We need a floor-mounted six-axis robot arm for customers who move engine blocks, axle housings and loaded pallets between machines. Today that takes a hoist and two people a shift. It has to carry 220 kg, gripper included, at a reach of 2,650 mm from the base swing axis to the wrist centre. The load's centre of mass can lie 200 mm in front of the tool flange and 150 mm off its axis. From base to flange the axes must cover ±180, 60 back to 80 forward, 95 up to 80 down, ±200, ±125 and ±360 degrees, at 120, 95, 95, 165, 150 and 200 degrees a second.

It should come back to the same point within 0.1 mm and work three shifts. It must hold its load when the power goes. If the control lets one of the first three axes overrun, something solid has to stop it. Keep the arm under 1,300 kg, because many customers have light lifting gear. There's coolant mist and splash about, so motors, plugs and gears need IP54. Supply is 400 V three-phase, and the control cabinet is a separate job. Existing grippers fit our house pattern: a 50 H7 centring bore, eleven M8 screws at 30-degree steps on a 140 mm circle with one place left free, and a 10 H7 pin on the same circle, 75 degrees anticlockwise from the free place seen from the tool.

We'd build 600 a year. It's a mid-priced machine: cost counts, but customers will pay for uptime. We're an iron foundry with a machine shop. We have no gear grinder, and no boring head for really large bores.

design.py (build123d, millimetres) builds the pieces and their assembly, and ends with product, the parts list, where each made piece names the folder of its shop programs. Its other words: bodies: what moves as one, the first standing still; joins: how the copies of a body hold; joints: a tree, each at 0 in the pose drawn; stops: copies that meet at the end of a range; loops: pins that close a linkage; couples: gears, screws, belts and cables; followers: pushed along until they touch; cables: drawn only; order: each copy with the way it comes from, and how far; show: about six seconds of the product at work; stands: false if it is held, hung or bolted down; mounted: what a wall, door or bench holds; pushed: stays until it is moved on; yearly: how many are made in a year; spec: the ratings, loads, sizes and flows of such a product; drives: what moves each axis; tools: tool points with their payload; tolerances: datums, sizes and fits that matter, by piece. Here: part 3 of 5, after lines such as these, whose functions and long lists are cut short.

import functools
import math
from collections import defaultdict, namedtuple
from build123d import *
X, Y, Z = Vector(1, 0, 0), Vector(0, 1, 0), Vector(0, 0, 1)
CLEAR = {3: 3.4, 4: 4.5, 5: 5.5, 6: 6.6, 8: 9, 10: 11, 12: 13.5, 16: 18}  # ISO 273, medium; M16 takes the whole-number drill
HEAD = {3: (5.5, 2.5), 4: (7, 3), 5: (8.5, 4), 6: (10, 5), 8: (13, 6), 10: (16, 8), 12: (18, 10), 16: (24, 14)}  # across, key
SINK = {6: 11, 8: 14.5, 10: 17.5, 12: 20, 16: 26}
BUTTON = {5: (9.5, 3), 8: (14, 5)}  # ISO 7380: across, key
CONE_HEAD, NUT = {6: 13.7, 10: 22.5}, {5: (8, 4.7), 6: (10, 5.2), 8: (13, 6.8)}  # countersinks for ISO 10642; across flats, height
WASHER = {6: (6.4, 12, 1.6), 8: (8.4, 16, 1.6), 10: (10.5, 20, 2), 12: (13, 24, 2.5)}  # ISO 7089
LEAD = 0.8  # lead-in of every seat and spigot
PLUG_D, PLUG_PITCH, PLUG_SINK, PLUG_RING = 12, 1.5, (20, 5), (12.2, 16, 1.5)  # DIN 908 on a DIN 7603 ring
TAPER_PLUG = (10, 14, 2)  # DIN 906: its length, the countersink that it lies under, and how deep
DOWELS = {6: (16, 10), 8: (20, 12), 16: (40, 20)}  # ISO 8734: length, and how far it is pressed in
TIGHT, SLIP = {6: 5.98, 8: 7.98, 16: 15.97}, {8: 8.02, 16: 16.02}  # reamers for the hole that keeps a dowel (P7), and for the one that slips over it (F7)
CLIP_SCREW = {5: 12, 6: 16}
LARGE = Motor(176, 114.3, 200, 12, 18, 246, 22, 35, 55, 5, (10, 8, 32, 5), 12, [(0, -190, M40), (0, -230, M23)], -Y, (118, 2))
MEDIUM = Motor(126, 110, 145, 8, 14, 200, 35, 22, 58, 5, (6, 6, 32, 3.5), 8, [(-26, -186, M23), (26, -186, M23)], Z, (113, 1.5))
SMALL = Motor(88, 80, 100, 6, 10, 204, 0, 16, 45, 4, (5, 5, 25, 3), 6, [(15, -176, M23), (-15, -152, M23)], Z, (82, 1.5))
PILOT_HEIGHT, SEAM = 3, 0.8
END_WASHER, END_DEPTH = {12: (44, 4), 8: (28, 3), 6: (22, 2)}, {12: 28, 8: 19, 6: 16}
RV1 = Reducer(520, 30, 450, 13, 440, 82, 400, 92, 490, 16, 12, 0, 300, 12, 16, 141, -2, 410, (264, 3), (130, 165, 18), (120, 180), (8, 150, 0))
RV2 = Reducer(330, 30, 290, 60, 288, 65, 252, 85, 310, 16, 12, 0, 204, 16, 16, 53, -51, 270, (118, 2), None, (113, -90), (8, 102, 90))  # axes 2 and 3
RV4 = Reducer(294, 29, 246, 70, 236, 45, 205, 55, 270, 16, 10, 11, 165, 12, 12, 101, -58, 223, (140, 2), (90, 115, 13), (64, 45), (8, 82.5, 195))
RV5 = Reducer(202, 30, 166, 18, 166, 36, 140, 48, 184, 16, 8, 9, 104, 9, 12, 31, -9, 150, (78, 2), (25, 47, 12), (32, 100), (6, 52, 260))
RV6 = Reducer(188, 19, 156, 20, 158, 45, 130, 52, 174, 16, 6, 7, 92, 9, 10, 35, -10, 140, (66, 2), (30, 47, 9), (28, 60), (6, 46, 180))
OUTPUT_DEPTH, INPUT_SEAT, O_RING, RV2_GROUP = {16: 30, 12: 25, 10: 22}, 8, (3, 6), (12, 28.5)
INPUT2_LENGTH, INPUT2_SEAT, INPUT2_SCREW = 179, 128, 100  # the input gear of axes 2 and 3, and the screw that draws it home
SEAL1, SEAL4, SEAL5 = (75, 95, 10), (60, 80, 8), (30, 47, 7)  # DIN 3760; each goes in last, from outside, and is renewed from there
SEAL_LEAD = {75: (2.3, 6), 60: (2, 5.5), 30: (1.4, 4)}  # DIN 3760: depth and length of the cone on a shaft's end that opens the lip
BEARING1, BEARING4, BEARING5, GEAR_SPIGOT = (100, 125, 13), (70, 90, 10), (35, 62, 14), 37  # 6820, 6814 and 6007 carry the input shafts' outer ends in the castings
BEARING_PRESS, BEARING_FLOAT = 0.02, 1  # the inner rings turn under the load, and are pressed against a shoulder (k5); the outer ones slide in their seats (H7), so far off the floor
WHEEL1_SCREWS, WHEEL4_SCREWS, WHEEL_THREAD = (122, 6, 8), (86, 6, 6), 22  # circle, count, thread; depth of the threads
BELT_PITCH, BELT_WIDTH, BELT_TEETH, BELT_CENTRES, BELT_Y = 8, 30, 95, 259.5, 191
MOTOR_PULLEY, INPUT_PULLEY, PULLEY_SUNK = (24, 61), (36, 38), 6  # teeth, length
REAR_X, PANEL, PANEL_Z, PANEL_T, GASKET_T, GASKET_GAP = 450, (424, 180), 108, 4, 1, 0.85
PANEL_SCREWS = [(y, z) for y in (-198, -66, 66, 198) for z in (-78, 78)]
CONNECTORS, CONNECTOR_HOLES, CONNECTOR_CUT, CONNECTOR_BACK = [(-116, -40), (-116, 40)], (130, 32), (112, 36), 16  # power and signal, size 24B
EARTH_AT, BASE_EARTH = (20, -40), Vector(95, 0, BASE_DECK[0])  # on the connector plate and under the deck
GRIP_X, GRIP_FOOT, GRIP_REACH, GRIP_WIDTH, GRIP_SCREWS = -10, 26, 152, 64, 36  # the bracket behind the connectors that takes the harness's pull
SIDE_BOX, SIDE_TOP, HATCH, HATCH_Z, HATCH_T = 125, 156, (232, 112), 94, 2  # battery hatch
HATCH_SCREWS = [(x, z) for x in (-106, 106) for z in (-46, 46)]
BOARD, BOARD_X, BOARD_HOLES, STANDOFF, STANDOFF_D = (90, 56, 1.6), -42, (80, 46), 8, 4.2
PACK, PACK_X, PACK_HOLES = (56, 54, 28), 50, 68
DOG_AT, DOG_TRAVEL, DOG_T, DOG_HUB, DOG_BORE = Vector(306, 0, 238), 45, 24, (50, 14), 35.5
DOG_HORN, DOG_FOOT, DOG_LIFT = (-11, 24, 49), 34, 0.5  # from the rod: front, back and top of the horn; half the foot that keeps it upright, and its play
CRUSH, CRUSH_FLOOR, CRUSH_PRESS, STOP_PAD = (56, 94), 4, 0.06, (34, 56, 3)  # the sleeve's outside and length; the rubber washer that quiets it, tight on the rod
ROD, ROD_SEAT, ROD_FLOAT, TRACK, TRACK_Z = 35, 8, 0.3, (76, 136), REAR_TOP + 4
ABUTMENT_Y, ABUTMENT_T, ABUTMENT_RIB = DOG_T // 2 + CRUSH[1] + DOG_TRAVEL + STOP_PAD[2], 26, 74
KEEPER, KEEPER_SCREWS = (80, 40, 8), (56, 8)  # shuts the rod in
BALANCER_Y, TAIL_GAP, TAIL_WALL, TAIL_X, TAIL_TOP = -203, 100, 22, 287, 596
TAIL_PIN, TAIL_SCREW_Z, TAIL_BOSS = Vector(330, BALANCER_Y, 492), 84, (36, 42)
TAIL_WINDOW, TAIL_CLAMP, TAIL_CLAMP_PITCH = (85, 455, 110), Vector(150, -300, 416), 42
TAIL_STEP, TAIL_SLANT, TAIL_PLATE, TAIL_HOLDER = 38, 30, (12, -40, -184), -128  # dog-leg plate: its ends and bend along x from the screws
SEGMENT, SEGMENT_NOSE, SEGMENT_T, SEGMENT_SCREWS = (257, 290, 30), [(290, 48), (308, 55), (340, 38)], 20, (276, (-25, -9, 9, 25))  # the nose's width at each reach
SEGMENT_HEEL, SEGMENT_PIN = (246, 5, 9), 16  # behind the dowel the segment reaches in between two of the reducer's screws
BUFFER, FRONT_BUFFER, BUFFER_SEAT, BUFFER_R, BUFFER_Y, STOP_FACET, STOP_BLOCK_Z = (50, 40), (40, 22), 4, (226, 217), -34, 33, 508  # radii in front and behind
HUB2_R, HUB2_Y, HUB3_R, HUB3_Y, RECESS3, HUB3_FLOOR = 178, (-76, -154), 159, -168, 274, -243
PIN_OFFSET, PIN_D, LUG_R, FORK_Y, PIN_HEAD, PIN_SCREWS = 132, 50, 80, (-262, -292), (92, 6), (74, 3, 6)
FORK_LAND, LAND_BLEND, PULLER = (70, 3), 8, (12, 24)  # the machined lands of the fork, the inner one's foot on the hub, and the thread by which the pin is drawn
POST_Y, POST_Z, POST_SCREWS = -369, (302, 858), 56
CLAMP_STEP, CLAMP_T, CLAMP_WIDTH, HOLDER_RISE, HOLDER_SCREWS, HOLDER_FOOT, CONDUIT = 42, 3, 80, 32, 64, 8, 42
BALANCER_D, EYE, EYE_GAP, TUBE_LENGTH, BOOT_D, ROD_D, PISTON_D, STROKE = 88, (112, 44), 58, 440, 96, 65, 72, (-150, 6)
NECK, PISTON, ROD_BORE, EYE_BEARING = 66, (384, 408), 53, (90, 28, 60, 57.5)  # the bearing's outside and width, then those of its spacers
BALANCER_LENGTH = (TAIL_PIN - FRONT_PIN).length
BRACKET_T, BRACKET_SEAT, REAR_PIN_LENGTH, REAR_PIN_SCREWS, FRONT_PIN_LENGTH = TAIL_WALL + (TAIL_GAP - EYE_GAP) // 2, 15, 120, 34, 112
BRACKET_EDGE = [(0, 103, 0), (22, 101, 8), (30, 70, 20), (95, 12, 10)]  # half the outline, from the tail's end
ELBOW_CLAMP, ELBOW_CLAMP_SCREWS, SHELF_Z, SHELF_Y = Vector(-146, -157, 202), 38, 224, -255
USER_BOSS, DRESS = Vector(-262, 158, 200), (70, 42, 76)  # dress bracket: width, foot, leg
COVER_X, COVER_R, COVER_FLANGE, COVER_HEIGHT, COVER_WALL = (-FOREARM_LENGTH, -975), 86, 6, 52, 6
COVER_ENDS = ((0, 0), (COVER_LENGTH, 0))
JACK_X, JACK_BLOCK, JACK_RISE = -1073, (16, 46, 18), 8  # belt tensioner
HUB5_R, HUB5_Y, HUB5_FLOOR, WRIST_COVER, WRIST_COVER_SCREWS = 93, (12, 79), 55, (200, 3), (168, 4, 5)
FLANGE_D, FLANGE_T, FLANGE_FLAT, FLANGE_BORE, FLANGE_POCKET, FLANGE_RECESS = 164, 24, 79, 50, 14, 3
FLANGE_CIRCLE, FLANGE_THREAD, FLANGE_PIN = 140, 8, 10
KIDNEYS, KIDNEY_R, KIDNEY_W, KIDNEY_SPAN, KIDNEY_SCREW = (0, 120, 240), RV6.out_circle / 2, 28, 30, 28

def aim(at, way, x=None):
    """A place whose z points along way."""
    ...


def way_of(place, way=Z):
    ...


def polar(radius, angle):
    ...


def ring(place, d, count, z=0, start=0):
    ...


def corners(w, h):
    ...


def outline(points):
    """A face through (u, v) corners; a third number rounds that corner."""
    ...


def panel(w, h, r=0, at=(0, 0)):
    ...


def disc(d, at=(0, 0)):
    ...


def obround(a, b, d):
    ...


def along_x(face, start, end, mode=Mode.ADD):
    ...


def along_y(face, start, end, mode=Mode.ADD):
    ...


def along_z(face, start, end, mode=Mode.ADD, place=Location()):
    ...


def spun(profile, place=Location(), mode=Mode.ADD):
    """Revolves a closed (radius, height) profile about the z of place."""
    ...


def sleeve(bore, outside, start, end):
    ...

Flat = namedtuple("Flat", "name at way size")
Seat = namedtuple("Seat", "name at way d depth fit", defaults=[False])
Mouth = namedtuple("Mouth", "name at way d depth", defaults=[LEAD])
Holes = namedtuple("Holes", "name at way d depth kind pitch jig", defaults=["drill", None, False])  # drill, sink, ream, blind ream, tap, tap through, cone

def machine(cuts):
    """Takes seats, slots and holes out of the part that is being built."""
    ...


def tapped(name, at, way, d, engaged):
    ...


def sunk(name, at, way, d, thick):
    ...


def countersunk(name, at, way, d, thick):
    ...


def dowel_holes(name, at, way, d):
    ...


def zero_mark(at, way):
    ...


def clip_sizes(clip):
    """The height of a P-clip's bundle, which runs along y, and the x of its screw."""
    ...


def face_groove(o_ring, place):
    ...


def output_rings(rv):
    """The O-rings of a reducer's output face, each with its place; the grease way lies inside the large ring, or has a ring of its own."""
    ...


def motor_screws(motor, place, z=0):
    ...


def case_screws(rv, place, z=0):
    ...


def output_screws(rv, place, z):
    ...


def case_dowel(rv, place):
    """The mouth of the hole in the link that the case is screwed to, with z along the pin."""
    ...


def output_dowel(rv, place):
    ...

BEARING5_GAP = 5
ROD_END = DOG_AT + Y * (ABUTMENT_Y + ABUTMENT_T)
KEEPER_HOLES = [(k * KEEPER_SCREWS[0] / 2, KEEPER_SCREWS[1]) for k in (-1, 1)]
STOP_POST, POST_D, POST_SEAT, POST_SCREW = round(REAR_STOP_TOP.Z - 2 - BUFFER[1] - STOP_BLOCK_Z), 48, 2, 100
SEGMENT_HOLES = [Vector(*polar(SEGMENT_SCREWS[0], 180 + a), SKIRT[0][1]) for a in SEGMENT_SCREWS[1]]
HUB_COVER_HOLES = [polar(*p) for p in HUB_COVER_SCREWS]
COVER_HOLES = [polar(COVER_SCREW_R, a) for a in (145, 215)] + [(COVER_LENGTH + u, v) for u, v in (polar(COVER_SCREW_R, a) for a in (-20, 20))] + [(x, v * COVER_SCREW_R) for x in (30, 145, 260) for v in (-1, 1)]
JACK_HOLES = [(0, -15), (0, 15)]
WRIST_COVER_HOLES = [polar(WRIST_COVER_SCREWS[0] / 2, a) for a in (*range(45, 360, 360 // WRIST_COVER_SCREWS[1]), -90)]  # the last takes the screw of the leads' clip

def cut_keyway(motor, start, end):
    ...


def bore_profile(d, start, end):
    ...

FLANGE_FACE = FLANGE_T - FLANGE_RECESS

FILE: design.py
FLANGE_PROFILE = [(0, -FLANGE_RECESS), (FLANGE_D / 2 - 1, -FLANGE_RECESS), (FLANGE_D / 2, 1 - FLANGE_RECESS),
                  (FLANGE_D / 2, FLANGE_FACE - 1), (FLANGE_D / 2 - 1, FLANGE_FACE), (0, FLANGE_FACE)]
FLANGE_PORT = Z * (FLANGE_FACE - 10)  # in the floor of the centring bore
FLANGE_MARK = zero_mark((-FLANGE_FLAT, 0, FLANGE_FACE - FLANGE_T / 2), -X)

FLANGE_CUTS = [
    Seat("Grease recess", -Z * FLANGE_RECESS, -Z, RV6.o_ring[0] - 2, FLANGE_RECESS + 1),
    Seat("Reducer 6 output", -Z * FLANGE_RECESS, -Z, RV6.out, FLANGE_RECESS, True),
    dowel_holes("Reducer 6 dowel", [Vector(*polar(*RV6.dowel[1:]))], -Z, RV6.dowel[0]),
    Seat("Centring bore", Z * FLANGE_FACE, Z, FLANGE_BORE, FLANGE_FACE - FLANGE_PORT.Z, True),
    Holes("Grease outlet 6", [FLANGE_PORT], Z, PLUG_D, FLANGE_PORT.Z, "tap through", PLUG_PITCH),
    Holes("Grease outlet 6", [FLANGE_PORT], Z, TAPER_PLUG[1], 0, "cone"),
    Holes("Reducer 6 output screws", output_screws(RV6, Location(), FLANGE_FACE - FLANGE_POCKET), Z, CLEAR[10], FLANGE_FACE - FLANGE_POCKET + 1),
    Holes("Tool screws", [Vector(*polar(FLANGE_CIRCLE / 2, a), FLANGE_FACE) for a in range(0, 360, 30) if a != 180], Z, FLANGE_THREAD, 13, "tap"),
    Holes("Tool pin", [Vector(*polar(FLANGE_CIRCLE / 2, 255), FLANGE_FACE)], Z, FLANGE_PIN, 12, "blind ream"),
]


def kidney_arc(group):
    return Edge.make_circle(KIDNEY_R, start_angle=group - KIDNEY_SPAN, end_angle=group + KIDNEY_SPAN)


def make_tool_flange():
    with BuildPart() as flange:
        spun(FLANGE_PROFILE)
        along_z(panel(10, 80, 0, (-FLANGE_FLAT - 5, 0)), -FLANGE_RECESS, FLANGE_FACE, Mode.SUBTRACT)
        with BuildSketch(Plane.XY.offset(FLANGE_FACE)):
            for group in KIDNEYS:
                SlotArc(kidney_arc(group), KIDNEY_W)
        extrude(amount=-FLANGE_POCKET, mode=Mode.SUBTRACT)
        machine([*FLANGE_CUTS, FLANGE_MARK])
    return flange.part


PIN_R = PIN_D / 2 - 0.02
FRONT_PIN_PROFILE = [(0, -FRONT_PIN_LENGTH), (PIN_R - 1, -FRONT_PIN_LENGTH), (PIN_R, 2 - FRONT_PIN_LENGTH), (PIN_R, 0), (PIN_HEAD[0] / 2, 0), (PIN_HEAD[0] / 2, PIN_HEAD[1] - 1), (PIN_HEAD[0] / 2 - 1, PIN_HEAD[1]), (0, PIN_HEAD[1])]
FRONT_PIN_CUTS = countersunk("Retaining screws", ring(Location(), *PIN_SCREWS[:2], PIN_HEAD[1], 90), Z, 6, PIN_HEAD[1] + 1) + [tapped("Puller thread", [Z * PIN_HEAD[1]], Z, *PULLER)]
REAR_PIN_PROFILE = [(0, 0), (PIN_R - 1, 0), (PIN_R, 2), (PIN_R, REAR_PIN_LENGTH - 2), (PIN_R - 1, REAR_PIN_LENGTH), (0, REAR_PIN_LENGTH)]
REAR_PIN_CUTS = [tapped("Retaining screws", ring(Location(), REAR_PIN_SCREWS, 2, z), way, 6, 12) for z, way in ((0, -Z), (REAR_PIN_LENGTH, Z))]
POST_PROFILE = [(CLEAR[8] / 2, 0), (POST_D / 2 - 1, 0), (POST_D / 2, 1), (POST_D / 2, STOP_POST - 1), (POST_D / 2 - 1, STOP_POST), (CLEAR[8] / 2, STOP_POST)]
ROD_LENGTH = ROD_END.Y + ABUTMENT_Y + ROD_SEAT - ROD_FLOAT
ROD_PROFILE = [(0, 0), (ROD / 2 - 1, 0), (ROD / 2, 1), (ROD / 2, ROD_LENGTH - 1), (ROD / 2 - 1, ROD_LENGTH), (0, ROD_LENGTH)]
# The crush sleeve's open end, z = 0, is pressed on the dog's hub; its floor rides on the rod.
CRUSH_PROFILE = [(DOG_HUB[0] / 2 + 0.5, 0), (CRUSH[0] / 2, 0), (CRUSH[0] / 2, CRUSH[1] - 0.5), (CRUSH[0] / 2 - 0.5, CRUSH[1]), (DOG_BORE / 2 + 0.5, CRUSH[1]), (DOG_BORE / 2, CRUSH[1] - 0.5),
                 (DOG_BORE / 2, CRUSH[1] - CRUSH_FLOOR), (DOG_HUB[0] / 2, CRUSH[1] - CRUSH_FLOOR), (DOG_HUB[0] / 2, 2)]


def make_front_pin():
    with BuildPart() as pin:
        spun(FRONT_PIN_PROFILE)
        machine(FRONT_PIN_CUTS)
    return pin.part


def make_rear_pin():
    with BuildPart() as pin:
        spun(REAR_PIN_PROFILE)
        machine(REAR_PIN_CUTS)
    return pin.part


def make_stop_rod():
    with BuildPart() as rod:
        spun(ROD_PROFILE)
    return rod.part


def make_crush_sleeve():
    with BuildPart() as cup:
        spun(CRUSH_PROFILE)
    return cup.part


def make_stop_post():
    with BuildPart() as post:
        spun(POST_PROFILE)
    return post.part


# ================================================================ balancer brackets and stops
# The bracket lies on its outer face; x runs back from the tail's end.
BRACKET_OUTLINE = [(x, -y, r) for x, y, r in BRACKET_EDGE] + BRACKET_EDGE[::-1]
BRACKET_PIN = TAIL_PIN.X - TAIL_X
BRACKET_FLOOR = (TAIL_GAP + 2 * TAIL_WALL - REAR_PIN_LENGTH) / 2
BRACKET_PIN_SCREWS = [Vector(BRACKET_PIN, k * REAR_PIN_SCREWS / 2, 0) for k in (-1, 1)]
BRACKET_SCREWS = [Vector(BRACKET_SEAT, k * TAIL_SCREW_Z, TAIL_WALL) for k in (-1, 1)]
BRACKET_CUTS = [
    Flat("Foot", Z * (BRACKET_T / 2), -X, (2 * BRACKET_EDGE[0][1], BRACKET_T)),
    Flat("Inner face", Vector(BRACKET_EDGE[-1][0] / 2, 0, BRACKET_T), Z, (BRACKET_EDGE[-1][0] + 2, 2 * BRACKET_EDGE[0][1] + 2)),
    Seat("Pin seat", Vector(BRACKET_PIN, 0, BRACKET_T), Z, PIN_D, BRACKET_T - BRACKET_FLOOR, True),
    *sunk("Pin screws", BRACKET_PIN_SCREWS, -Z, 6, BRACKET_FLOOR + 1),
    Holes("Push-out hole", [X * BRACKET_PIN], -Z, 6.6, BRACKET_FLOOR + 1),
    Holes("Tail screws", [p + X * 20 for p in BRACKET_SCREWS], X, SINK[16], 20, "sink"),
    Holes("Tail screws", BRACKET_SCREWS, X, CLEAR[16], BRACKET_SEAT + 1),
]


def bracket_casting():
    with BuildPart() as bracket:
        along_z(outline(BRACKET_OUTLINE), 0, BRACKET_T)
    return bracket.part


def make_balancer_bracket():
    with BuildPart() as bracket:
        add(bracket_casting())
        machine(BRACKET_CUTS)
    return bracket.part


# The dog's z runs along the rod, and its y points up.
DOG_SOLE = TRACK_Z + DOG_LIFT - DOG_AT.Z
DOG_OUTLINE = [(-DOG_FOOT, DOG_SOLE, 3), (DOG_FOOT, DOG_SOLE, 3), (DOG_FOOT, 7, 12), (*DOG_HORN[1:], 4), (DOG_HORN[0], DOG_HORN[2], 3), (DOG_HORN[0], 28, 11), (-DOG_FOOT, 7, 12)]
DOG_END = DOG_T / 2 + DOG_HUB[1]
DOG_CUTS = [Seat("Rod bore", Z * DOG_END, Z, DOG_BORE, 2 * DOG_END + 1, True), Mouth("Rod bore", -Z * DOG_END, -Z, DOG_BORE)]


def make_stop_dog():
    with BuildPart() as dog:
        along_z(outline(DOG_OUTLINE), -DOG_T / 2, DOG_T / 2)
        along_z(disc(DOG_HUB[0] + CRUSH_PRESS), -DOG_END, DOG_END)
        machine(DOG_CUTS)
    return dog.part


JACK_CUTS = [Holes("Fixing screws", [Vector(*p, JACK_BLOCK[2]) for p in JACK_HOLES], Z, CLEAR[6], JACK_BLOCK[2] + 1),
             Holes("Jack screw", [Vector(-JACK_BLOCK[0] / 2, 0, JACK_RISE)], -X, 6, JACK_BLOCK[0], "tap through")]


def make_tension_block():
    with BuildPart() as block:
        along_z(panel(*JACK_BLOCK[:2], 2), 0, JACK_BLOCK[2])
        machine(JACK_CUTS)
    return block.part


# ================================================================ sheet and plate
Sheet = namedtuple("Sheet", "rim holes thick cuts", defaults=[()])


def bolt_holes(points, d):
    return [disc(CLEAR[d], (p[0], p[1])) for p in points]


def flat_piece(sheet):
    with BuildPart() as piece:
        along_z(Face(sheet.rim.outer_wire(), [hole.outer_wire() for hole in sheet.holes]), 0, sheet.thick)
        if sheet.cuts:
            machine(sheet.cuts)
    return piece.part


def segment_rim():
    """The nose is crowned, so that it pushes square on the dog's face wherever it meets it."""
    (inside, outside, span), (heel, flat, slope) = SEGMENT, SEGMENT_HEEL
    root = math.degrees(math.asin(SEGMENT_NOSE[0][1] / 2 / outside))
    at = lambda r, a: Vector(*polar(r, 180 + a))
    arc = lambda r, a, b: Edge.make_three_point_arc(at(r, a), at(r, (a + b) / 2), at(r, b))
    edges = [arc(heel, -flat, flat), Edge.make_line(*[(-SEGMENT_NOSE[-1][0], side * SEGMENT_NOSE[-1][1] / 2) for side in (-1, 1)])]
    for side in (-1, 1):
        flank = [at(outside, side * root), *[Vector(-reach, -side * width / 2) for reach, width in SEGMENT_NOSE[1:]]]
        edges += [*[Edge.make_line(a, b) for a, b in zip(flank, flank[1:])], arc(outside, side * root, side * span), Edge.make_line(at(outside, side * span), at(inside, side * span)),
                  arc(inside, side * slope, side * span), Edge.make_line(at(inside, side * slope), at(heel, side * flat))]
    rim = Face(Wire(edges))
    for (reach, _), radius in zip(SEGMENT_NOSE, (5, 20, 3)):
        rim = rim.fillet_2d(radius, [v for v in rim.vertices() if abs(v.X + reach) < 1.5 and abs(v.Y) < 29])
    return rim if rim.normal_at().Z > 0 else -rim


CONNECTOR_SCREWS = [(y + u, z + v) for y, z in CONNECTORS for u, v in corners(*CONNECTOR_HOLES)]
BOARD_POSTS, PACK_POSTS = [(BOARD_X + u, v) for u, v in corners(*BOARD_HOLES)], [(PACK_X + k * PACK_HOLES / 2, 0) for k in (-1, 1)]
HOLDER_HOLES = [(k * HOLDER_SCREWS / 2, 0) for k in (-1, 1)]
GRIP_HOLES = [(GRIP_X, k * GRIP_SCREWS / 2) for k in (-1, 1)]
COMB = [(15, -20, 3), *[p for y in (-40, -58, -76) for p in ((15, y), (11, y), (11, y - 7), (15, y - 7))], (15, -94, 3)]  # a tongue notched for cable ties

STOP_SEGMENT = Sheet(segment_rim(), [], SEGMENT_T, [Holes("Screw holes", [Vector(p.X, p.Y, SEGMENT_T) for p in SEGMENT_HOLES], Z, CLEAR[10], SEGMENT_T + 1),
                                                    Holes("Dowel hole", [Vector(-SEGMENT_SCREWS[0], 0, SEGMENT_T)], Z, SLIP[SEGMENT_PIN], SEGMENT_T + 1, "ream")])
ROD_KEEPER = Sheet(panel(*KEEPER[:2], 8), bolt_holes(KEEPER_HOLES, 8), KEEPER[2])
HUB_COVER = Sheet(disc(RECESS3 - 2), [disc(CONE_HEAD[10] - 2 * HATCH_T, p) for p in HUB_COVER_HOLES], HATCH_T, [Holes("Countersinks", [Vector(*p, HATCH_T) for p in HUB_COVER_HOLES], Z, CONE_HEAD[10], 0, "cone")])
WRIST_PLATE = Sheet(disc(WRIST_COVER[0]), bolt_holes(WRIST_COVER_HOLES, 5), WRIST_COVER[1])
CONNECTOR_PLATE = Sheet(panel(*PANEL, 8), [*bolt_holes([*PANEL_SCREWS, EARTH_AT, *GRIP_HOLES], 6), *[panel(*CONNECTOR_CUT, 3, at) for at in CONNECTORS]], PANEL_T,
                        [Holes("Connector screws", [Vector(*p, PANEL_T) for p in CONNECTOR_SCREWS], Z, 4, PANEL_T, "tap through")])
CONNECTOR_GASKET = Sheet(panel(*PANEL, 8), [*bolt_holes(PANEL_SCREWS, 6), panel(PANEL[0] - 52, PANEL[1] - 46, 10)], GASKET_T)
HATCH_PLATE = Sheet(panel(*HATCH, 8), [*bolt_holes(HATCH_SCREWS, 6), *[disc(STANDOFF_D, p) for p in BOARD_POSTS + PACK_POSTS]], HATCH_T)
HATCH_GASKET = Sheet(panel(*HATCH, 8), [*bolt_holes(HATCH_SCREWS, 6), panel(HATCH[0] - 40, HATCH[1] - 38, 10)], GASKET_T)
BELT_GASKET = Sheet(obround(*COVER_ENDS, 2 * COVER_R), [*bolt_holes(COVER_HOLES, 6), obround(*COVER_ENDS, 130)], GASKET_T)
ARM_PLATE = Sheet(outline([*COMB[::-1], (CLAMP_WIDTH / 2, -20, 6), (CLAMP_WIDTH / 2, CLAMP_STEP + 20, 6), (-CLAMP_WIDTH / 2, CLAMP_STEP + 20, 6), (-CLAMP_WIDTH / 2, -20, 6), *[(-p[0], *p[1:]) for p in COMB]]),
                  [*bolt_holes([(k * POST_SCREWS / 2, 0) for k in (-1, 1)], 6), *bolt_holes([(x, CLAMP_STEP) for x, _ in HOLDER_HOLES], 5)], CLAMP_T)


def make_stop_segment():
    return flat_piece(STOP_SEGMENT)


def make_rod_keeper():
    return flat_piece(ROD_KEEPER)


def make_hub_cover():
    return flat_piece(HUB_COVER)


def make_wrist_cover():
    return flat_piece(WRIST_PLATE)


def make_connector_plate():
    return flat_piece(CONNECTOR_PLATE)


def make_connector_gasket():
    return flat_piece(CONNECTOR_GASKET)


def make_battery_hatch():
    return flat_piece(HATCH_PLATE)


def make_hatch_gasket():
    return flat_piece(HATCH_GASKET)


def make_belt_gasket():
    return flat_piece(BELT_GASKET)


def make_arm_clamp_plate():
    return flat_piece(ARM_PLATE)


# A bent strip: the corners (x, z) of its underside, its width along y, and holes as (leg, distance from the leg's first corner, y, thread).
Strip = namedtuple("Strip", "path width holes")
TAIL_RUN = TAIL_STEP / math.tan(math.radians(TAIL_SLANT))
SHELF = (SHELF_Z - ELBOW_CLAMP.Z - CLAMP_T, ELBOW_CLAMP.Y - SHELF_Y)
TAIL_STRIP = Strip([(-TAIL_PLATE[0], 0), (-TAIL_PLATE[1], 0), (TAIL_RUN - TAIL_PLATE[1], TAIL_STEP), (-TAIL_PLATE[2], TAIL_STEP)], CLAMP_WIDTH,
                   [*[(0, TAIL_PLATE[0], k * TAIL_CLAMP_PITCH / 2, 6) for k in (-1, 1)], *[(2, TAIL_PLATE[1] - TAIL_RUN - TAIL_HOLDER, y, 5) for y, _ in HOLDER_HOLES]])
ELBOW_STRIP = Strip([(-9, 0), (SHELF[0] + CLAMP_T, 0), (SHELF[0] + CLAMP_T, SHELF[1])], CLAMP_WIDTH,
                    [*[(0, 9, k * ELBOW_CLAMP_SCREWS / 2, 6) for k in (-1, 1)], *[(1, SHELF[1] - 22, y, 5) for y, _ in HOLDER_HOLES]])
DRESS_STRIP = Strip([(-14, 0), (DRESS[1], 0), (DRESS[1], DRESS[2])], DRESS[0],
                    [*[(0, 14, k * ELBOW_CLAMP_SCREWS / 2, 6) for k in (-1, 1)], *[(1, DRESS[2] - 16, k * ELBOW_CLAMP_SCREWS / 2, 5) for k in (-1, 1)]])

GRIP_CLIP_SCREW = GRIP_WIDTH / 2 - 12
HARNESS_STRIP = Strip([(-12, 0), (GRIP_FOOT, 0), (GRIP_FOOT, GRIP_REACH + 12)], GRIP_WIDTH, [*[(0, 12, k * GRIP_SCREWS / 2, 6) for k in (-1, 1)], (1, GRIP_REACH, GRIP_CLIP_SCREW, 6)])


def strip_legs(strip):
    """Each leg's first corner, direction and length, and the angle by which the strip turns up at each bend."""
    points = [Vector(*p) for p in strip.path]
    legs = [(a, (b - a).normalized(), (b - a).length) for a, b in zip(points, points[1:])]
    return legs, [math.degrees(math.asin(max(-1, min(1, a[1].cross(b[1]).Z)))) for a, b in zip(legs, legs[1:])]


def bent_strip(strip):
    legs, turns = strip_legs(strip)
    ups = [Z.cross(way) for _, way, _ in legs]
    mitres = [ups[0], *[(a + b) / (1 + a.dot(b)) for a, b in zip(ups, ups[1:])], ups[-1]]
    under = [(*p, r) for p, r in zip(strip.path, [0, *[CLAMP_T * (2 if turn > 0 else 1) for turn in turns], 0])]
    over = [(p[0] + m.X * CLAMP_T, p[1] + m.Y * CLAMP_T, r) for p, m, r in zip(strip.path, mitres, [0, *[CLAMP_T * (1 if turn > 0 else 2) for turn in turns], 0])]
    with BuildPart() as piece:
        along_y(outline(under + over[::-1]), -strip.width / 2, strip.width / 2)
        for leg, distance, y, d in strip.holes:
            at = legs[leg][0] + legs[leg][1] * distance
            along_z(disc(CLEAR[d]), -1, CLAMP_T + 1, Mode.SUBTRACT, aim((at.X, y, at.Y), (ups[leg].X, 0, ups[leg].Y)))
    return piece.part


def make_tail_clamp_plate():
    return bent_strip(TAIL_STRIP)


def make_elbow_bracket():
    return bent_strip(ELBOW_STRIP)


def make_dress_bracket():
    return bent_strip(DRESS_STRIP)


def make_harness_bracket():
    return bent_strip(HARNESS_STRIP)


def make_battery_board():
    return flat_piece(Sheet(panel(*BOARD[:2]), [disc(3.2, p) for p in corners(*BOARD_HOLES)], BOARD[2]))


# ================================================================ bought servo motors
def motor_sizes(motor):
    """Radius of the room inside, the ends of the stator, the rear wall, and the bearing's bore, outside and width."""
    wall = -motor.body + round(motor.frame * 0.2)
    return round(motor.frame * 0.43), (wall + round(motor.frame * 0.18), -motor.flange - 10), wall, (motor.shaft + 4, 2 * motor.shaft + 2, round(motor.shaft * 0.45))


def motor_bearing(motor):
    """The bearing's inner ring runs on the rotor's journal."""
    return motor_sizes(motor)[3]


def socket_at(motor, k):
    """The mouth of a motor's power (0) or encoder (1) socket, with z along the plug."""
    y, z, plug = motor.sockets[k]
    return aim(Vector(motor.frame / 2 + plug.rise, y, z) + motor.plug_way * plug.block, motor.plug_way)


def make_motor_case(motor):
    room, (start, _), wall, (bore, race, width) = motor_sizes(motor)
    k = motor.frame / 176
    eighth = [(88, 44), (81, 49), (81, 56), (62, 56)]
    quarter = eighth + [(v, u) for u, v in eighth[::-1]]
    section = [(Rot(0, 0, turn) * Pos(u * k, v * k)).position for turn in range(0, 360, 90) for u, v in quarter]
    with BuildPart() as case:
        along_z(panel(motor.frame, motor.frame, 14 * k), -motor.flange, 0)
        along_z(outline([(p.X, p.Y) for p in section]), start, -motor.flange - SEAM)
        with BuildSketch(Plane.XY.offset(-motor.body)):  # the housing of brake and encoder
            RegularPolygon(motor.frame / 2, 8, major_radius=False, rotation=22.5)
        extrude(amount=motor.body + start - SEAM)
        along_z(disc(motor.frame - 2 * SEAM), start - SEAM, -motor.flange)  # the floor of the seams
        spun([(0, 0), (motor.pilot / 2 - 0.02, 0), (motor.pilot / 2 - 0.02, PILOT_HEIGHT - LEAD), (motor.pilot / 2 - 1, PILOT_HEIGHT), (0, PILOT_HEIGHT)])
        if motor.cap:
            with BuildSketch(Plane.XY.offset(-motor.body)):
                RegularPolygon(motor.frame * 0.39, 8, major_radius=False, rotation=22.5)
            extrude(amount=-motor.cap, taper=8)
        for n, (y, z, plug) in enumerate(motor.sockets):
            along_x(panel(2 * plug.block, 2 * plug.block, 4, (y, z)), motor.frame * 0.38, motor.frame / 2 + plug.rise + plug.block)
            along_z(disc(plug.thread), 0, plug.engaged, place=socket_at(motor, n))
        seal, front = bore / 2 + 0.3, -4 - width
        spun([(0, PILOT_HEIGHT), (seal, PILOT_HEIGHT), (seal, -4), (race / 2, -4), (race / 2, front), (seal + 4, front), (seal + 4, -motor.flange - 8), (room, -motor.flange - 8), (room, wall),
              (race / 2, wall), (race / 2, wall - width), (room - 8, wall - width), (room - 8, 3 - motor.body), (0, 3 - motor.body)], mode=Mode.SUBTRACT)
        face_groove(motor.o_ring, Location())
        machine([Holes("Flange screws", motor_screws(motor, Location()), Z, CLEAR[motor.screw], motor.flange, "sink")])
    return case.part


def make_motor_stator(motor):
    room, (start, end), _, _ = motor_sizes(motor)
    gap, head = room * 0.68, round(room * 0.2)
    with BuildPart() as stator:
        spun([(gap + 2, start, 3), (room - 4, start, 3), (room - 4, start + head), (room, start + head), (room, end - head), (room - 4, end - head), (room - 4, end, 3), (gap + 2, end, 3),
              (gap + 2, end - head), (gap, end - head), (gap, start + head), (gap + 2, start + head)])
    return stator.part


def key_at(motor, tip):
    """The seat of the key in a shaft whose end lies at z = tip."""
    length = motor.key[2]
    return aim((motor.shaft / 2 - motor.key[3], 0, max(tip - 4 - length / 2, 1 + length / 2)), X, Z)


def keyed_end(motor, tip):
    width, _, length, depth = motor.key
    along_z(obround(((width - length) / 2, 0), ((length - width) / 2, 0), width), 0, depth + 1, Mode.SUBTRACT, key_at(motor, tip))
    along_z(disc(motor.end), tip - END_DEPTH[motor.end], tip, Mode.SUBTRACT)


def make_motor_rotor(motor):
    room, (start, end), wall, (bore, _, width) = motor_sizes(motor)
    r, journal, magnets, head = motor.shaft / 2 - 0.01, bore / 2 - 0.02, room * 0.68 - 0.6, round(room * 0.2)
    with BuildPart() as rotor:
        spun([(0, 8 - motor.body), (5, 8 - motor.body), (5, wall - width), (journal, wall - width), (journal, wall + 0.1), (journal + 3, wall + 0.1), (journal + 3, start + head), (magnets, start + head), (magnets, end - head),
              (journal + 3, end - head), (journal + 3, -4.1 - width), (journal, -4.1 - width), (journal, motor.collar), (r, motor.collar), (r, motor.reach - LEAD), (r - LEAD, motor.reach), (0, motor.reach)])
        keyed_end(motor, motor.reach)
    return rotor.part


def race_profile(bore, outside, width):
    """A bearing as one ring, with a groove between its races on either face."""
    a, b, third = bore / 2, outside / 2, (outside - bore) / 6
    return [(a, 0), (a + third, 0), (a + third, 0.8), (b - third, 0.8), (b - third, 0), (b, 0), (b, width), (b - third, width), (b - third, width - 0.8), (a + third, width - 0.8), (a + third, width), (a, width)]


def make_bearing(bore, outside, width):
    with BuildPart() as bearing:
        spun(race_profile(bore, outside, width))
    return bearing.part


def make_bearing_ring(bearing, inner):
    """The rings of a ball bearing that the maker fits; the balls, drawn as one with the outer ring, run in the inner ring's groove."""
    bore, outside, width = bearing
    third, play = (outside - bore) / 6, 0 if inner else 0.05
    r = bore / 2 + third + play
    way = [(r, 0.3 * width + play), (r - 1, 0.4 * width + play), (r - 1, 0.6 * width - play), (r, 0.7 * width - play)]
    with BuildPart() as race:
        if inner:
            spun([(bore / 2, 0), (r, 0), *way, (r, width), (bore / 2, width)])
        else:
            spun([(r, 0.8), *race_profile(*bearing)[3:9], (r, width - 0.8), *way[::-1]])
    return race.part


def make_motor_brake(motor):
    room, (start, _), wall, (bore, _, _) = motor_sizes(motor)
    with BuildPart() as brake:
        spun([(bore / 2 + 3.2, wall), (room - 5, wall), (room - 5, start - 9), (room - 10, start - 9), (room - 10, start - 6), (room - 5, start - 6), (room - 5, start - 3), (bore / 2 + 3.2, start - 3)])
    return brake.part


def make_motor_encoder(motor):
    room, _, wall, (_, _, width) = motor_sizes(motor)
    with BuildPart() as encoder:
        spun([(0, 3 - motor.body), (24, 3 - motor.body), (24, wall - width - 2), (5.1, wall - width - 2), (5.1, 7 - motor.body), (0, 7 - motor.body)])
    return encoder.part


def make_motor_plug(plug):
    r, length = plug.d / 2, plug.length
    with BuildPart() as body:
        spun([(plug.thread / 2, 0), (r, 0), (r, 0.28 * length), (r - 1.5, 0.3 * length), (r - 1.5, 0.72 * length), (0.75 * r, 0.76 * length), (0.75 * r, length - 1), (0.75 * r - 1, length), (0, length),
              (0, plug.engaged), (plug.thread / 2, plug.engaged)])
    return body.part


# ================================================================ bought cycloidal reducers
def main_bearing(rv):
    """Bore, outside and width of the two main bearings, and where they start."""
    width = min(22, round((rv.front - rv.carrier) * 0.2))
    return (rv.out - 16, rv.race, width), (rv.carrier + 4, rv.front - 11 - width)


def radial_slot(d, radius, angle, start, end):
    """A dowel's slot in a reducer: it fits across, and is free along the radius, which the spigot holds."""
    along_z(obround(polar(radius - 0.5, angle), polar(radius + 0.5, angle), d + 0.02), start, end, Mode.SUBTRACT)


def make_reducer_case(rv):
    (_, race, width), starts = main_bearing(rv)
    spigot, inside, d = rv.spigot / 2 - 0.02, rv.out / 2 + 1, rv.dowel[0]
    hole, web = (rv.bearing[1] / 2 - 3.5, rv.bearing[1] / 2 + 5) if rv is RV6 else (rv.bore / 2, rv.bore / 2)
    seats = [p for z in starts[::-1] for p in ((inside, z + width), (race / 2, z + width), (race / 2, z), (inside, z))]
    groove = [(spigot, -O_RING[1] - 2), (spigot - 2.4, -O_RING[1] - 2), (spigot - 2.4, 2 - O_RING[1]), (spigot, 2 - O_RING[1])]
    top = [Vector(p.X, p.Y, rv.thick) for p in case_screws(rv, Location())]
    with BuildPart() as case:
        spun([(hole, -rv.back), (spigot - 1, -rv.back), (spigot, 1 - rv.back), *groove, (spigot, 0), (rv.flange / 2 - 1, 0), (rv.flange / 2, 1), (rv.flange / 2, rv.thick, 2), (rv.body / 2, rv.thick), (rv.body / 2, rv.front, 1),
              (inside + 6, rv.front), (inside + 6, rv.front - 8), (inside, rv.front - 8), *seats, (inside, rv.carrier - 2), (hole, rv.carrier - 2)])
        if rv is RV6:  # the hub of the input shaft's second bearing
            spun(sleeve(rv.bearing[1], 2 * web, -rv.back - rv.bearing[2], -rv.back))
        radial_slot(d, rv.circle / 2, 0, 0, DOWELS[d][0] - DOWELS[d][1] + 1)
        machine([Holes("Case screws", top, Z, CLEAR[rv.screw], rv.thick, "sink"), Holes("Grease ways", ring(Location(), web + inside, 4, -rv.back), -Z, round(0.6 * (inside - web)), rv.carrier + rv.back, "sink"),
                 *[Holes("Case screws", top, Z, SINK[rv.screw], rv.sunk, "sink")] * bool(rv.sunk)])
    return case.part


def make_reducer_carrier(rv):
    (bore, _, width), (rear, front) = main_bearing(rv)
    r, journal, hollow, d = rv.out / 2 - 0.02, bore / 2 - 0.03, rv.bore / 2, rv.dowel[0]
    with BuildPart() as carrier:
        spun([(hollow, rv.carrier), (r, rv.carrier), (r, rear - 0.05), (journal, rear - 0.05), (journal, front + width + 0.05), (r, front + width + 0.05), (r, rv.face - 1), (r - 1, rv.face), (hollow, rv.face)])
        if rv.bearing:  # the seat of the input shaft's bearing, relieved over the inner ring
            inner, outer, long = rv.bearing
            along_z(disc(outer), INPUT_SEAT, INPUT_SEAT + long, Mode.SUBTRACT)
            along_z(disc(outer - (outer - inner) / 3), INPUT_SEAT - 1, INPUT_SEAT + long + 1, Mode.SUBTRACT)
        for o_ring, place in output_rings(rv):
            face_groove(o_ring, place)
        radial_slot(*rv.dowel, rv.face - DOWELS[d][0] + DOWELS[d][1] - 1, rv.face)
        machine([Holes("Output screws", output_screws(rv, Location(), rv.face), Z, rv.out_screw, OUTPUT_DEPTH[rv.out_screw], "sink"),
                 Holes("Grease way", [Vector(*polar(*rv.way), rv.face)], Z, 8, rv.face - rv.carrier, "sink")])
    return carrier.part


def make_reducer_seal(rv):  # a radial lip seal, with its lip as it stands before the carrier spreads it
    r = rv.out / 2 - 0.02
    with BuildPart() as seal:
        spun([(r + 7.02, 0), (r + 7.02, 8), (r + 1.5, 8), (r + 1.5, 5), (r - 0.9, 2.5), (r + 2, 0.5), (r + 3, 0.5), (r + 3, 5.5), (r + 5.5, 5.5), (r + 5.5, 0)])
    return seal.part


def make_o_ring(bore, cord):
    with BuildPart() as o_ring:
        Torus((bore + cord) / 2, cord / 2)
    return o_ring.part


def make_reducer_o_ring(rv):
    return make_o_ring(rv.spigot - 4.84, O_RING[0])


def journal(rv, rise):
    """An input shaft's radius, and its flank through the bearing in the carrier; z = 0 lies rise before the mounting face."""
    r, (bore, _, width) = rv.bore / 2 - 0.53, rv.bearing
    a, b = -rise - INPUT_SEAT - width - 0.05, -rise - INPUT_SEAT + 0.05
    return r, [(r, a), (bore / 2 - 0.03, a), (bore / 2 - 0.03, b), (r, b)]


def make_centre_gear(rv, wheel, rise, tube, screws, bearing, bearing_rise):
    r, neck = journal(rv, rise)
    end, inside, spigot = neck[0][1] - 3, tube[0] / 2 + 1, wheel.bore / 2 - 0.02
    outer, shoulder = (bearing[0] + BEARING_PRESS) / 2, bearing_rise - rise
    with BuildPart() as gear:
        spun([(inside, end), (r, end), *neck, (r, 0), (spigot, 0), (spigot, shoulder - 0.4), (spigot - 0.4, shoulder), (outer, shoulder), (outer, GEAR_SPIGOT - 1), (outer - 1, GEAR_SPIGOT), (inside, GEAR_SPIGOT)])
        machine([Holes("Wheel screws", ring(Location(), *screws[:2]), Z, screws[2], WHEEL_THREAD, "sink")])
    return gear.part


def make_input_sleeve():
    """The input gear of axes 2 and 3, which sits on the motor's shaft against its collar."""
    r, bore, floor = RV2.bore / 2 - 0.5, LARGE.shaft / 2, LARGE.reach - LARGE.collar + 2
    with BuildPart() as gear:
        spun([(bore + LEAD, 0), (r, 0), (r, INPUT2_LENGTH - 2), (r - 2, INPUT2_LENGTH), (SINK[12] / 2, INPUT2_LENGTH), (SINK[12] / 2, INPUT2_SEAT), (CLEAR[12] / 2, INPUT2_SEAT),
              (CLEAR[12] / 2, floor), (bore, floor), (bore, LEAD)])
        cut_keyway(LARGE, 0, floor)
    return gear.part


def make_input_shaft(rv, rise, stub, length):
    """An input gear with a keyed stub like that motor's; z = 0 is the stub's shoulder."""
    r, neck = journal(rv, rise)
    end, d = -rise - rv.front, stub.shaft / 2 - 0.01
    if rv is RV5:  # a shoulder and the seat of the outer bearing, then the seal's track and its cone
        (bore, _, width), seat, (taper, cone) = BEARING5, rv.back + BEARING5_GAP - rise, SEAL_LEAD[SEAL5[0]]
        fit_r, track = (bore + BEARING_PRESS) / 2, SEAL5[0] / 2 - 0.02
        outer = [(r, seat - 4), (fit_r + 3, seat - 4), (fit_r + 3, seat), (fit_r, seat), (fit_r, seat + width - 1), (fit_r - 1, seat + width), (track, seat + width), (track, -cone), (track - taper, 0)]
    else:  # the seat of the second bearing, which is the wheel's shoulder too
        fit_r, seat = rv.bearing[0] / 2 - 0.03, rv.back - rise - 0.05
        outer = [(r, seat), (fit_r, seat), (fit_r, -LEAD), (fit_r - LEAD, 0)]
    with BuildPart() as shaft:
        spun([(0, end), (r, end), *neck, *outer, (d, 0), (d, length - 1 - LEAD), (d - LEAD, length - 1), (0, length - 1)])
        keyed_end(stub, length - 1)
    return shaft.part

# ================================================================ bought belt drive of axis 5
def belt_point(s, h):
    """The point s along the HTD 8M belt from the top of the input pulley, h outside its pitch line."""
    r1, r2 = (teeth * BELT_PITCH / (2 * math.pi) for teeth in (INPUT_PULLEY[0], MOTOR_PULLEY[0]))
    a = math.asin((r1 - r2) / BELT_CENTRES)
    run, wrap = BELT_CENTRES * math.cos(a), r2 * (math.pi - 2 * a)
    if s < run:
        return Vector((r1 + h) * math.sin(a) + s * math.cos(a), (r1 + h) * math.cos(a) - s * math.sin(a))
    if s < run + wrap:
        return Vector(*polar(r2 + h, math.degrees(math.pi / 2 - a - (s - run) / r2))) + X * BELT_CENTRES
    if s < 2 * run + wrap:
        s -= run + wrap
        return Vector(BELT_CENTRES + (r2 + h) * math.sin(a) - s * math.cos(a), -(r2 + h) * math.cos(a) - s * math.sin(a))
    return Vector(*polar(r1 + h, math.degrees(a - math.pi / 2 - (s - 2 * run - wrap) / r1)))


def in_mesh(tooth, centre):
    """The turn that brings a pulley's groove under that tooth of the belt."""
    at = belt_point((tooth + 0.5) * BELT_PITCH, 0) - X * centre
    return Rot(0, 0, math.degrees(math.atan2(at.Y, at.X)))


def make_belt():
    half = [(1, -3.9), (2.1, -2.6), (2.5, -0.7)]
    inside = [belt_point((k + 0.5) * BELT_PITCH + u, h) for k in range(BELT_TEETH) for u, h in [(-u, h) for u, h in half[::-1]] + half]
    r1, r2 = (teeth * BELT_PITCH / (2 * math.pi) + 1.7 for teeth in (INPUT_PULLEY[0], MOTOR_PULLEY[0]))
    slant = 90 - math.degrees(math.asin((r1 - r2) / BELT_CENTRES))
    a, b, c, d = Vector(*polar(r1, slant)), Vector(*polar(r2, slant)) + X * BELT_CENTRES, Vector(*polar(r2, -slant)) + X * BELT_CENTRES, Vector(*polar(r1, -slant))
    back = Wire([Edge.make_line(a, b), Edge.make_three_point_arc(b, X * (BELT_CENTRES + r2), c), Edge.make_line(c, d), Edge.make_three_point_arc(d, -X * r1, a)])
    with BuildPart() as belt:
        along_z(Face(back, [Wire.make_polygon(inside)]), -BELT_WIDTH / 2, BELT_WIDTH / 2)
    return belt.part


def make_pulley(pulley):
    teeth, length = pulley
    r, start = teeth * BELT_PITCH / (2 * math.pi) - 0.69, length - INPUT_PULLEY[1]
    groove = [(0, -2.7), (-1.9, -2.4), (-3.45, -1.2), (-3.45, 1.2), (-1.9, 2.4), (0, 2.7)]
    with BuildPart() as wheel:
        along_z(outline([polar(r + u, (k * 360 / teeth) + math.degrees(v / r)) for k in range(teeth) for u, v in groove]), start + 2, length - 2)
        for z in (start, length - 2):
            along_z(disc(2 * r + 8), z, z + 2)
        if start:
            along_z(disc(40), 0, start)
        spun(bore_profile(MEDIUM.shaft, 0, length), mode=Mode.SUBTRACT)
        along_z(disc(END_WASHER[MEDIUM.end][0] + 2), length - PULLEY_SUNK, length, Mode.SUBTRACT)
        cut_keyway(MEDIUM, 0, length)
    return wheel.part


# ================================================================ bought nitrogen balancer; z runs from the front eye to the rear one
def balancer_eye(z, toward):
    outside, width, spacer, _ = EYE_BEARING
    along_y(disc(EYE[0], (0, z)), -EYE[1] / 2, EYE[1] / 2)
    along_z(disc(EYE[1] - 1), *sorted((z + toward * 40, z + toward * NECK)))
    along_y(disc(spacer + 1, (0, z)), -EYE[1], EYE[1], Mode.SUBTRACT)
    along_y(disc(outside, (0, z)), -width / 2, width / 2, Mode.SUBTRACT)
    along_y(disc(outside - 12, (0, z)), -width / 2 - 2, width / 2 + 2, Mode.SUBTRACT)


def make_balancer_tube():
    floor, gland, bore = PISTON[0] + STROKE[0], PISTON[1] + STROKE[1], PISTON_D / 2 + 0.04
    with BuildPart() as tube:
        spun([(0, NECK), (BALANCER_D / 2, NECK, 6), (BALANCER_D / 2, TUBE_LENGTH, 2), (ROD_D / 2 + 0.03, TUBE_LENGTH), (ROD_D / 2 + 0.03, gland), (bore, gland), (bore, floor),
              (bore - 2, floor), (bore - 2, NECK + 12), (0, NECK + 12)])
        balancer_eye(0, 1)
    return tube.part


def make_balancer_rod():
    """A hollow plunger: the gas in it flattens the spring's curve."""
    end = BALANCER_LENGTH - NECK
    with BuildPart() as rod:
        spun([(ROD_BORE / 2, PISTON[0]), (PISTON_D / 2, PISTON[0]), (PISTON_D / 2, PISTON[1]), (ROD_D / 2, PISTON[1]), (ROD_D / 2, end), (0, end), (0, end - 12), (ROD_BORE / 2, end - 12)])
        balancer_eye(BALANCER_LENGTH, -1)
    return rod.part


BAND_PROFILE = sleeve(BOOT_D - 1.6, BOOT_D, TUBE_LENGTH - 12, TUBE_LENGTH - 4)  # the steel band in the boot's cuff


def make_balancer_boot():  # slides over the tube instead of folding
    start, end, inside = TUBE_LENGTH - 15, BALANCER_LENGTH - NECK, BALANCER_D / 2 + 0.5
    ribs = [p for z in range(start + 18, int(end) - 14, 12) for p in ((inside + 1.2, z), (BOOT_D / 2, z + 4), (BOOT_D / 2, z + 8))]
    with BuildPart() as boot:
        spun([(inside, start), (BOOT_D / 2, start), (BOOT_D / 2, start + 14), *ribs, (inside + 1.2, end - 6), (ROD_D / 2 + 4, end), (ROD_D / 2, end), (ROD_D / 2, end - 8), (inside, end - 8)])
        spun(BAND_PROFILE, mode=Mode.SUBTRACT)
    return boot.part


def make_boot_band():
    with BuildPart() as band:
        spun(BAND_PROFILE)
    return band.part


def make_balancer_bearing():
    """A sealed spherical roller bearing as one ring, with the spacers that locate it in its fork."""
    outside, width, spacer, span = EYE_BEARING
    with BuildPart() as bearing:
        spun(sleeve(PIN_D, outside, -width / 2, width / 2))
        spun(sleeve(PIN_D, spacer, -span / 2, span / 2))
    return bearing.part


# ================================================================ other bought parts
def make_conduit_holder():
    """Stands on z = 0; the conduit runs along y."""
    with BuildPart() as holder:
        along_z(panel(CLAMP_WIDTH - 2, 36, 4), 0, HOLDER_FOOT)
        along_y(outline([(-24, 0), (24, 0), (24, HOLDER_RISE), (-24, HOLDER_RISE)]), -18, 18)
        spun([(0, -18), (26, -18), (26, -8), (27, -8), (27, 8), (26, 8), (26, 18), (0, 18)], aim(Z * HOLDER_RISE, Y))
        along_y(disc(CONDUIT, (0, HOLDER_RISE)), -19, 19, Mode.SUBTRACT)
        machine([Holes("Screws", [Vector(*p, HOLDER_FOOT) for p in HOLDER_HOLES], Z, CLEAR[5], HOLDER_FOOT, "sink")])
    return holder.part


def make_clip(clip):  # its legs are so long that a key passes the loop; band and lining as one
    rise, reach = clip_sizes(clip)
    with BuildPart() as band:
        along_y(disc(2 * rise, (0, rise)), -clip.band / 2, clip.band / 2)
        along_z(outline([(-1, -clip.band / 2), (reach + clip.band / 2, -clip.band / 2, 5), (reach + clip.band / 2, clip.band / 2, 5), (-1, clip.band / 2)]), 0, 2 * clip.thick)
        along_y(disc(clip.d, (0, rise)), -clip.band, clip.band, Mode.SUBTRACT)
        along_z(disc(clip.screw + 0.4, (reach, 0)), 0, 2 * clip.thick, Mode.SUBTRACT)
    return band.part


def make_dowel(d, diamond=False):
    length, pressed_in = DOWELS[d]
    with BuildPart() as pin:
        spun([(0, 0), (0.45 * d, 0), (d / 2, 0.2 * d), (d / 2, length - 0.08 * d), (0.42 * d, length), (0, length)])
        for side in (-1, 1) * diamond:  # relieved along x
            along_z(outline([(side * 0.7 * d, -0.6 * d), (side * 0.7 * d, 0.6 * d), (0, 0.6 * d), (side * 0.4 * d, 0), (0, -0.6 * d)]), pressed_in, length, Mode.SUBTRACT)
    return pin.part


def make_wear_ring():
    with BuildPart() as wear:
        spun([(CONDUIT / 2, -18), (25, -18), (32, -9, 14), (32, 9, 14), (25, 18), (CONDUIT / 2, 18)])
    return wear.part


def make_buffer(d, height):
    with BuildPart() as buffer:
        spun([(CLEAR[8] / 2, 0), (d / 2, 0), (d / 2, height, 2), (SINK[8] / 2, height), (SINK[8] / 2, BUFFER_SEAT), (CLEAR[8] / 2, BUFFER_SEAT)])
    return buffer.part


def make_connector():
    """A size 24B bulkhead housing with its insert; z = 0 lies on the plate."""
    with BuildPart() as connector:
        along_z(panel(168, 48, 4), 12, 22)  # the two latch levers
        along_z(panel(158, 41, 1), 12, 22, Mode.SUBTRACT)
        along_z(panel(92, 50), 12, 22, Mode.SUBTRACT)
        along_z(panel(140, 43, 4), 0, 5)
        along_z(panel(119, 42, 6), 5, 29)
        along_z(panel(CONNECTOR_CUT[0] - 2, CONNECTOR_CUT[1] - 2, 3), -CONNECTOR_BACK, 0)
        along_z(panel(111, 35, 4), 14, 29, Mode.SUBTRACT)
        machine([Holes("Screws", [Vector(*p, 5) for p in corners(*CONNECTOR_HOLES)], Z, CLEAR[4], 5, "sink")])
    return connector.part


def make_battery_pack():
    with BuildPart() as pack:
        along_z(panel(PACK_HOLES + 10, 14, 3), 0, 2)
        along_z(panel(*PACK[:2], 6), 0, PACK[2])
        machine([Holes("Screws", [Vector(k * PACK_HOLES / 2, 0, 2) for k in (-1, 1)], Z, CLEAR[3], 2, "sink")])
    return pack.part


def make_cable_gland():
    with BuildPart() as gland:
        spun([(0, -8), (6, -8), (6, 5.5), (8.4, 5.5), (8.4, 16), (6, 22), (0, 22)])
        along_z(hexagon(15), 0, 3.5)
        along_z(disc(7), -8, 22, Mode.SUBTRACT)
    return gland.part


def make_ring_terminal():
    with BuildPart() as terminal:
        along_z(disc(12), 0, 1)
        along_z(panel(12, 5, 0, (10, 0)), 0, 1)
        along_x(disc(5.6, (0, 2.8)), 12, 24)
        along_z(disc(6.4), 0, 1, Mode.SUBTRACT)
    return terminal.part


def make_shaft_seal(d, outside, width):
    r, h = d / 2, (outside - d) / 2
    case = [(0.93, 0), (1, 0.1), (1, 0.9), (0.93, 1), (0.76, 1), (0.72, 0.95), (0.72, 0.28)]
    lip = [(0.3, 0.28), (0.25, 0.42), (0.3, 0.56), (0.3, 0.76), (0.36, 0.8), (0.36, 0.88), (0.3, 0.95), (0.23, 0.95), (0, 0.72), (0.205, 0.28), (0.22, 0)]
    with BuildPart() as seal:
        spun([(r + a * h, b * width) for a, b in case] + [(r + a * width, b * width) for a, b in lip])
    return seal.part


def make_key(motor):
    width, height, length, _ = motor.key
    with BuildPart() as key:
        along_z(obround(((width - length) / 2, 0), ((length - width) / 2, 0), width), 0, height)
    return key.part


def make_washer(bore, outside, thick):
    with BuildPart() as washer:
        spun(sleeve(bore, outside, 0, thick))
    return washer.part


def make_plain_washer(d):
    return make_washer(*WASHER[d])


def make_end_washer(d):
    return make_washer(CLEAR[d], *END_WASHER[d])


def hexagon(flats):
    return outline([polar(flats / math.sqrt(3), a) for a in range(0, 360, 60)])


def socket_screw(d, length, head, key, socket):
    """A shank down to -length under a head profile, with a hexagon socket between two heights."""
    with BuildPart() as screw:
        spun([(0, -length), (0.4 * d, -length), (d / 2, 0.1 * d - length), *head, (0, head[-1][1])])
        along_z(hexagon(key), *socket, Mode.SUBTRACT)
    return screw.part


def make_cap_screw(d, length):
    across, key = HEAD[d]
    return socket_screw(d, length, [(d / 2, 0), (across / 2, 0), (across / 2, 0.9 * d), (across / 2 - 0.1 * d, d)], key, (0.45 * d, d))


def make_countersunk_screw(d, length):
    return socket_screw(d, length, [(d / 2, -0.62 * d), (1.12 * d, 0)], HEAD[d][1] - d // 5, (-0.44 * d, 0))


def make_button_screw(d, length):
    r, key = BUTTON[d][0] / 2, BUTTON[d][1]
    return socket_screw(d, length, [(d / 2, 0), (r, 0), (r, 0.08 * d), (0.9 * r, 0.22 * d), (0.4 * r, 0.55 * d)], key, (0.15 * d, 0.55 * d))


def make_taper_plug():  # the thread tapers 1:16, and is drawn at its gauge diameter
    length, r = TAPER_PLUG[0], PLUG_D / 2
    with BuildPart() as plug:
        spun([(0, -length), (r - LEAD, -length), (r, LEAD - length), (r, -LEAD), (r - LEAD, 0), (0, 0)])
        along_z(hexagon(6), -5, 0, Mode.SUBTRACT)
    return plug.part


def make_grease_plug():
    return socket_screw(PLUG_D, 12, [(PLUG_D / 2, 0), (8.5, 0), (8.5, 2.5), (8, 3)], 6, (-4, 3))


def make_hexagon_screw(d, length):
    with BuildPart() as screw:
        along_z(disc(d), -length, 0)
        along_z(hexagon(NUT[d][0]), 0, round(d * 0.66))
    return screw.part


def make_nut(d):
    flats, height = NUT[d]
    with BuildPart() as nut:
        along_z(hexagon(flats), 0, height)
        along_z(disc(d), 0, height, Mode.SUBTRACT)
    return nut.part


def make_lock_nut(d):
    flats, height = NUT[d]
    with BuildPart() as nut:
        add(make_nut(d))
        spun([(d / 2, height), (flats / 2 - 0.25, height), (flats / 2 - 0.8, height + 0.3 * d), (d / 2, height + 0.3 * d)])
    return nut.part


def make_standoff():
    with BuildPart() as standoff:
        spun(sleeve(3, STANDOFF_D, 0, STANDOFF))
    return standoff.part


# ================================================================ where every copy goes, in the order of assembly
WORLD = Location()
PLACES, BODIES, JOINS = defaultdict(list), {"base": []}, []
MOTORS = {"Large motor": LARGE, "Medium motor": MEDIUM, "Small motor": SMALL}
REDUCERS = {"Base reducer": RV1, "Arm reducer": RV2, "Roll reducer": RV4, "Bend reducer": RV5, "Flange reducer": RV6}
# Medium-strength thread lock goes on the screws that are too short to keep their preload, on those that turn with a shaft,
# and on those of motors 4 and 6, whose threads it seals against the grease behind them.
LOCKED = ("M5x12", "M6x12", "M6x16", "M6x20", "M6x30", "M8x16", "M8x20", "M8x30", "M10x20", "M10x25", "M10x45", "M12x25", "M12x35", "M12x100")
# The motors' screws bear on aluminium through plain washers, and are tightened to no more than 8 N m (M6), 20 (M8) and 70 (M12): 140 MPa under the washer at most.
# The cap screws of the reducers, the forearm's root, the stop segment and the balancer's brackets are class 12.9, tightened to 15.6 N m (M6), 37 (M8), 73 (M10), 129 (M12) and 319 (M16).
# At a friction of 0.15 the outputs of axes 2 and 3 then hold 32 kN m and their cases 26, and the output of axis 5 holds 4.9; the dowels only clock them.


def numbers(vector):
    return [round(v, 4) for v in vector]


def fit(body, piece, *places):
    """Notes copies of a piece on a body, and gives their names."""
    names = [f"{piece}-{len(PLACES[piece]) + k + 1}" for k in range(len(places))]
    PLACES[piece] += places
    BODIES.setdefault(body, []).extend(names)
    return names


def put(copies, way, travel):
    return {"put": copies, "from": numbers(way), "travel": travel}


def one(body, piece, place, travel, side=1):
    """A step that brings one copy in along its own z."""
    return put(fit(body, piece, place), way_of(place) * side, travel)


def pressed(body, piece, place, into, travel, side=1, join="press"):
    step = one(body, piece, place, travel, side)
    JOINS.append([step["put"][0], into, join])
    return step


def several(body, piece, frame, points, way, travel):
    return put(fit(body, piece, *[frame * aim(p, way) for p in points]), way_of(frame, way), travel)


def screws(body, d, length, frame, points, way=Z, kind="Cap screw"):
    size = f"M{d}x{length}"
    return several(body, f"{kind} {size}" + ", thread lock" * (size in LOCKED and kind != "Earth screw"), frame, points, way, length + 2)


def washered(body, d, length, frame, points, way, **more):
    """Cap screws on washers."""
    return [several(body, f"Washer M{d}", frame, points, way, length + 2) | more, screws(body, d, length, frame, [p + way * WASHER[d][2] for p in points], way) | more]


def on(points, z):
    return [Vector(p[0], p[1], z) for p in points]


def group(name, steps, way, travel):
    """Builds the steps aside, and brings the whole in."""
    GROUPS.append({"group": name, "steps": steps})
    return put(["@" + name], way, travel)


def grease_plugs(body, frame, points, way, sunk=PLUG_SINK[1]):
    return [several(body, piece, frame, [p + way * (rise - sunk) for p in points], way, 20) for piece, rise in (("Sealing ring", 0), ("Grease plug", PLUG_RING[2]))]


def taper_plug(body, frame, at, way, piece="Taper plug"):
    return several(body, piece, frame, [at - way * TAPER_PLUG[2]], way, 20)


def dowel(body, into, mouth, d, piece=None):
    """Presses a dowel into the hole whose mouth is that place."""
    length, depth = DOWELS[d]
    return pressed(body, piece or f"Dowel {d}x{length}", mouth * Pos(0, 0, -depth), into + "-1", length + 5)


def case_pin(body, into, rv, place):
    return dowel(body, into, case_dowel(rv, place), rv.dowel[0])


def output_pin(body, into, rv, place):
    return dowel(body, into, output_dowel(rv, place), rv.dowel[0])


def outer_bearing(body, shaft_body, shaft, place, bearing, travel):
    """Presses a ball bearing by its inner ring onto a reducer's input, against the shoulder; the outer ring slides into the casting with the reducer."""
    name, seat = f"Ball bearing {bearing[0]}", place * Pos(0, 0, -bearing[2])
    inner = fit(shaft_body, name + " inner ring", seat)
    JOINS.append([inner[0], shaft + " input-1", "press"])
    return put(inner + fit(body, name + " outer ring", seat), -way_of(place), travel)


def shaft_seal(body, into, place, seal):
    """Goes over the shaft's cone from outside, in sight and on a fitting sleeve, and is pressed in flush."""
    return pressed(body, f"Shaft seal {seal[0]}", place, into + "-1", seal[2] + 10, -1)


def clipped(body, clip, place, on_strip=False, onward=None):
    """A P-clip and its screw, with a lock nut where it sits on a strip. The clips close round the harness when it is laid"""
    at, size = X * clip_sizes(clip)[1], clip.screw
    steps = [one(body, f"P-clip {clip.d}", place, 12), screws(body, size, CLIP_SCREW[size], place, [at + Z * 2 * clip.thick], kind="Button screw" if size == 5 else "Cap screw")]
    if onward:
        steps = [{"put": step["put"], "path": [numbers(way_of(place) * 20), numbers(onward)]} for step in steps]
    return steps + [several(body, f"Lock nut M{size}", place, [at - Z * CLAMP_T], -Z, 15)] if on_strip else steps


def o_ring_name(o_ring):
    return "O-ring {}x{}".format(*o_ring)
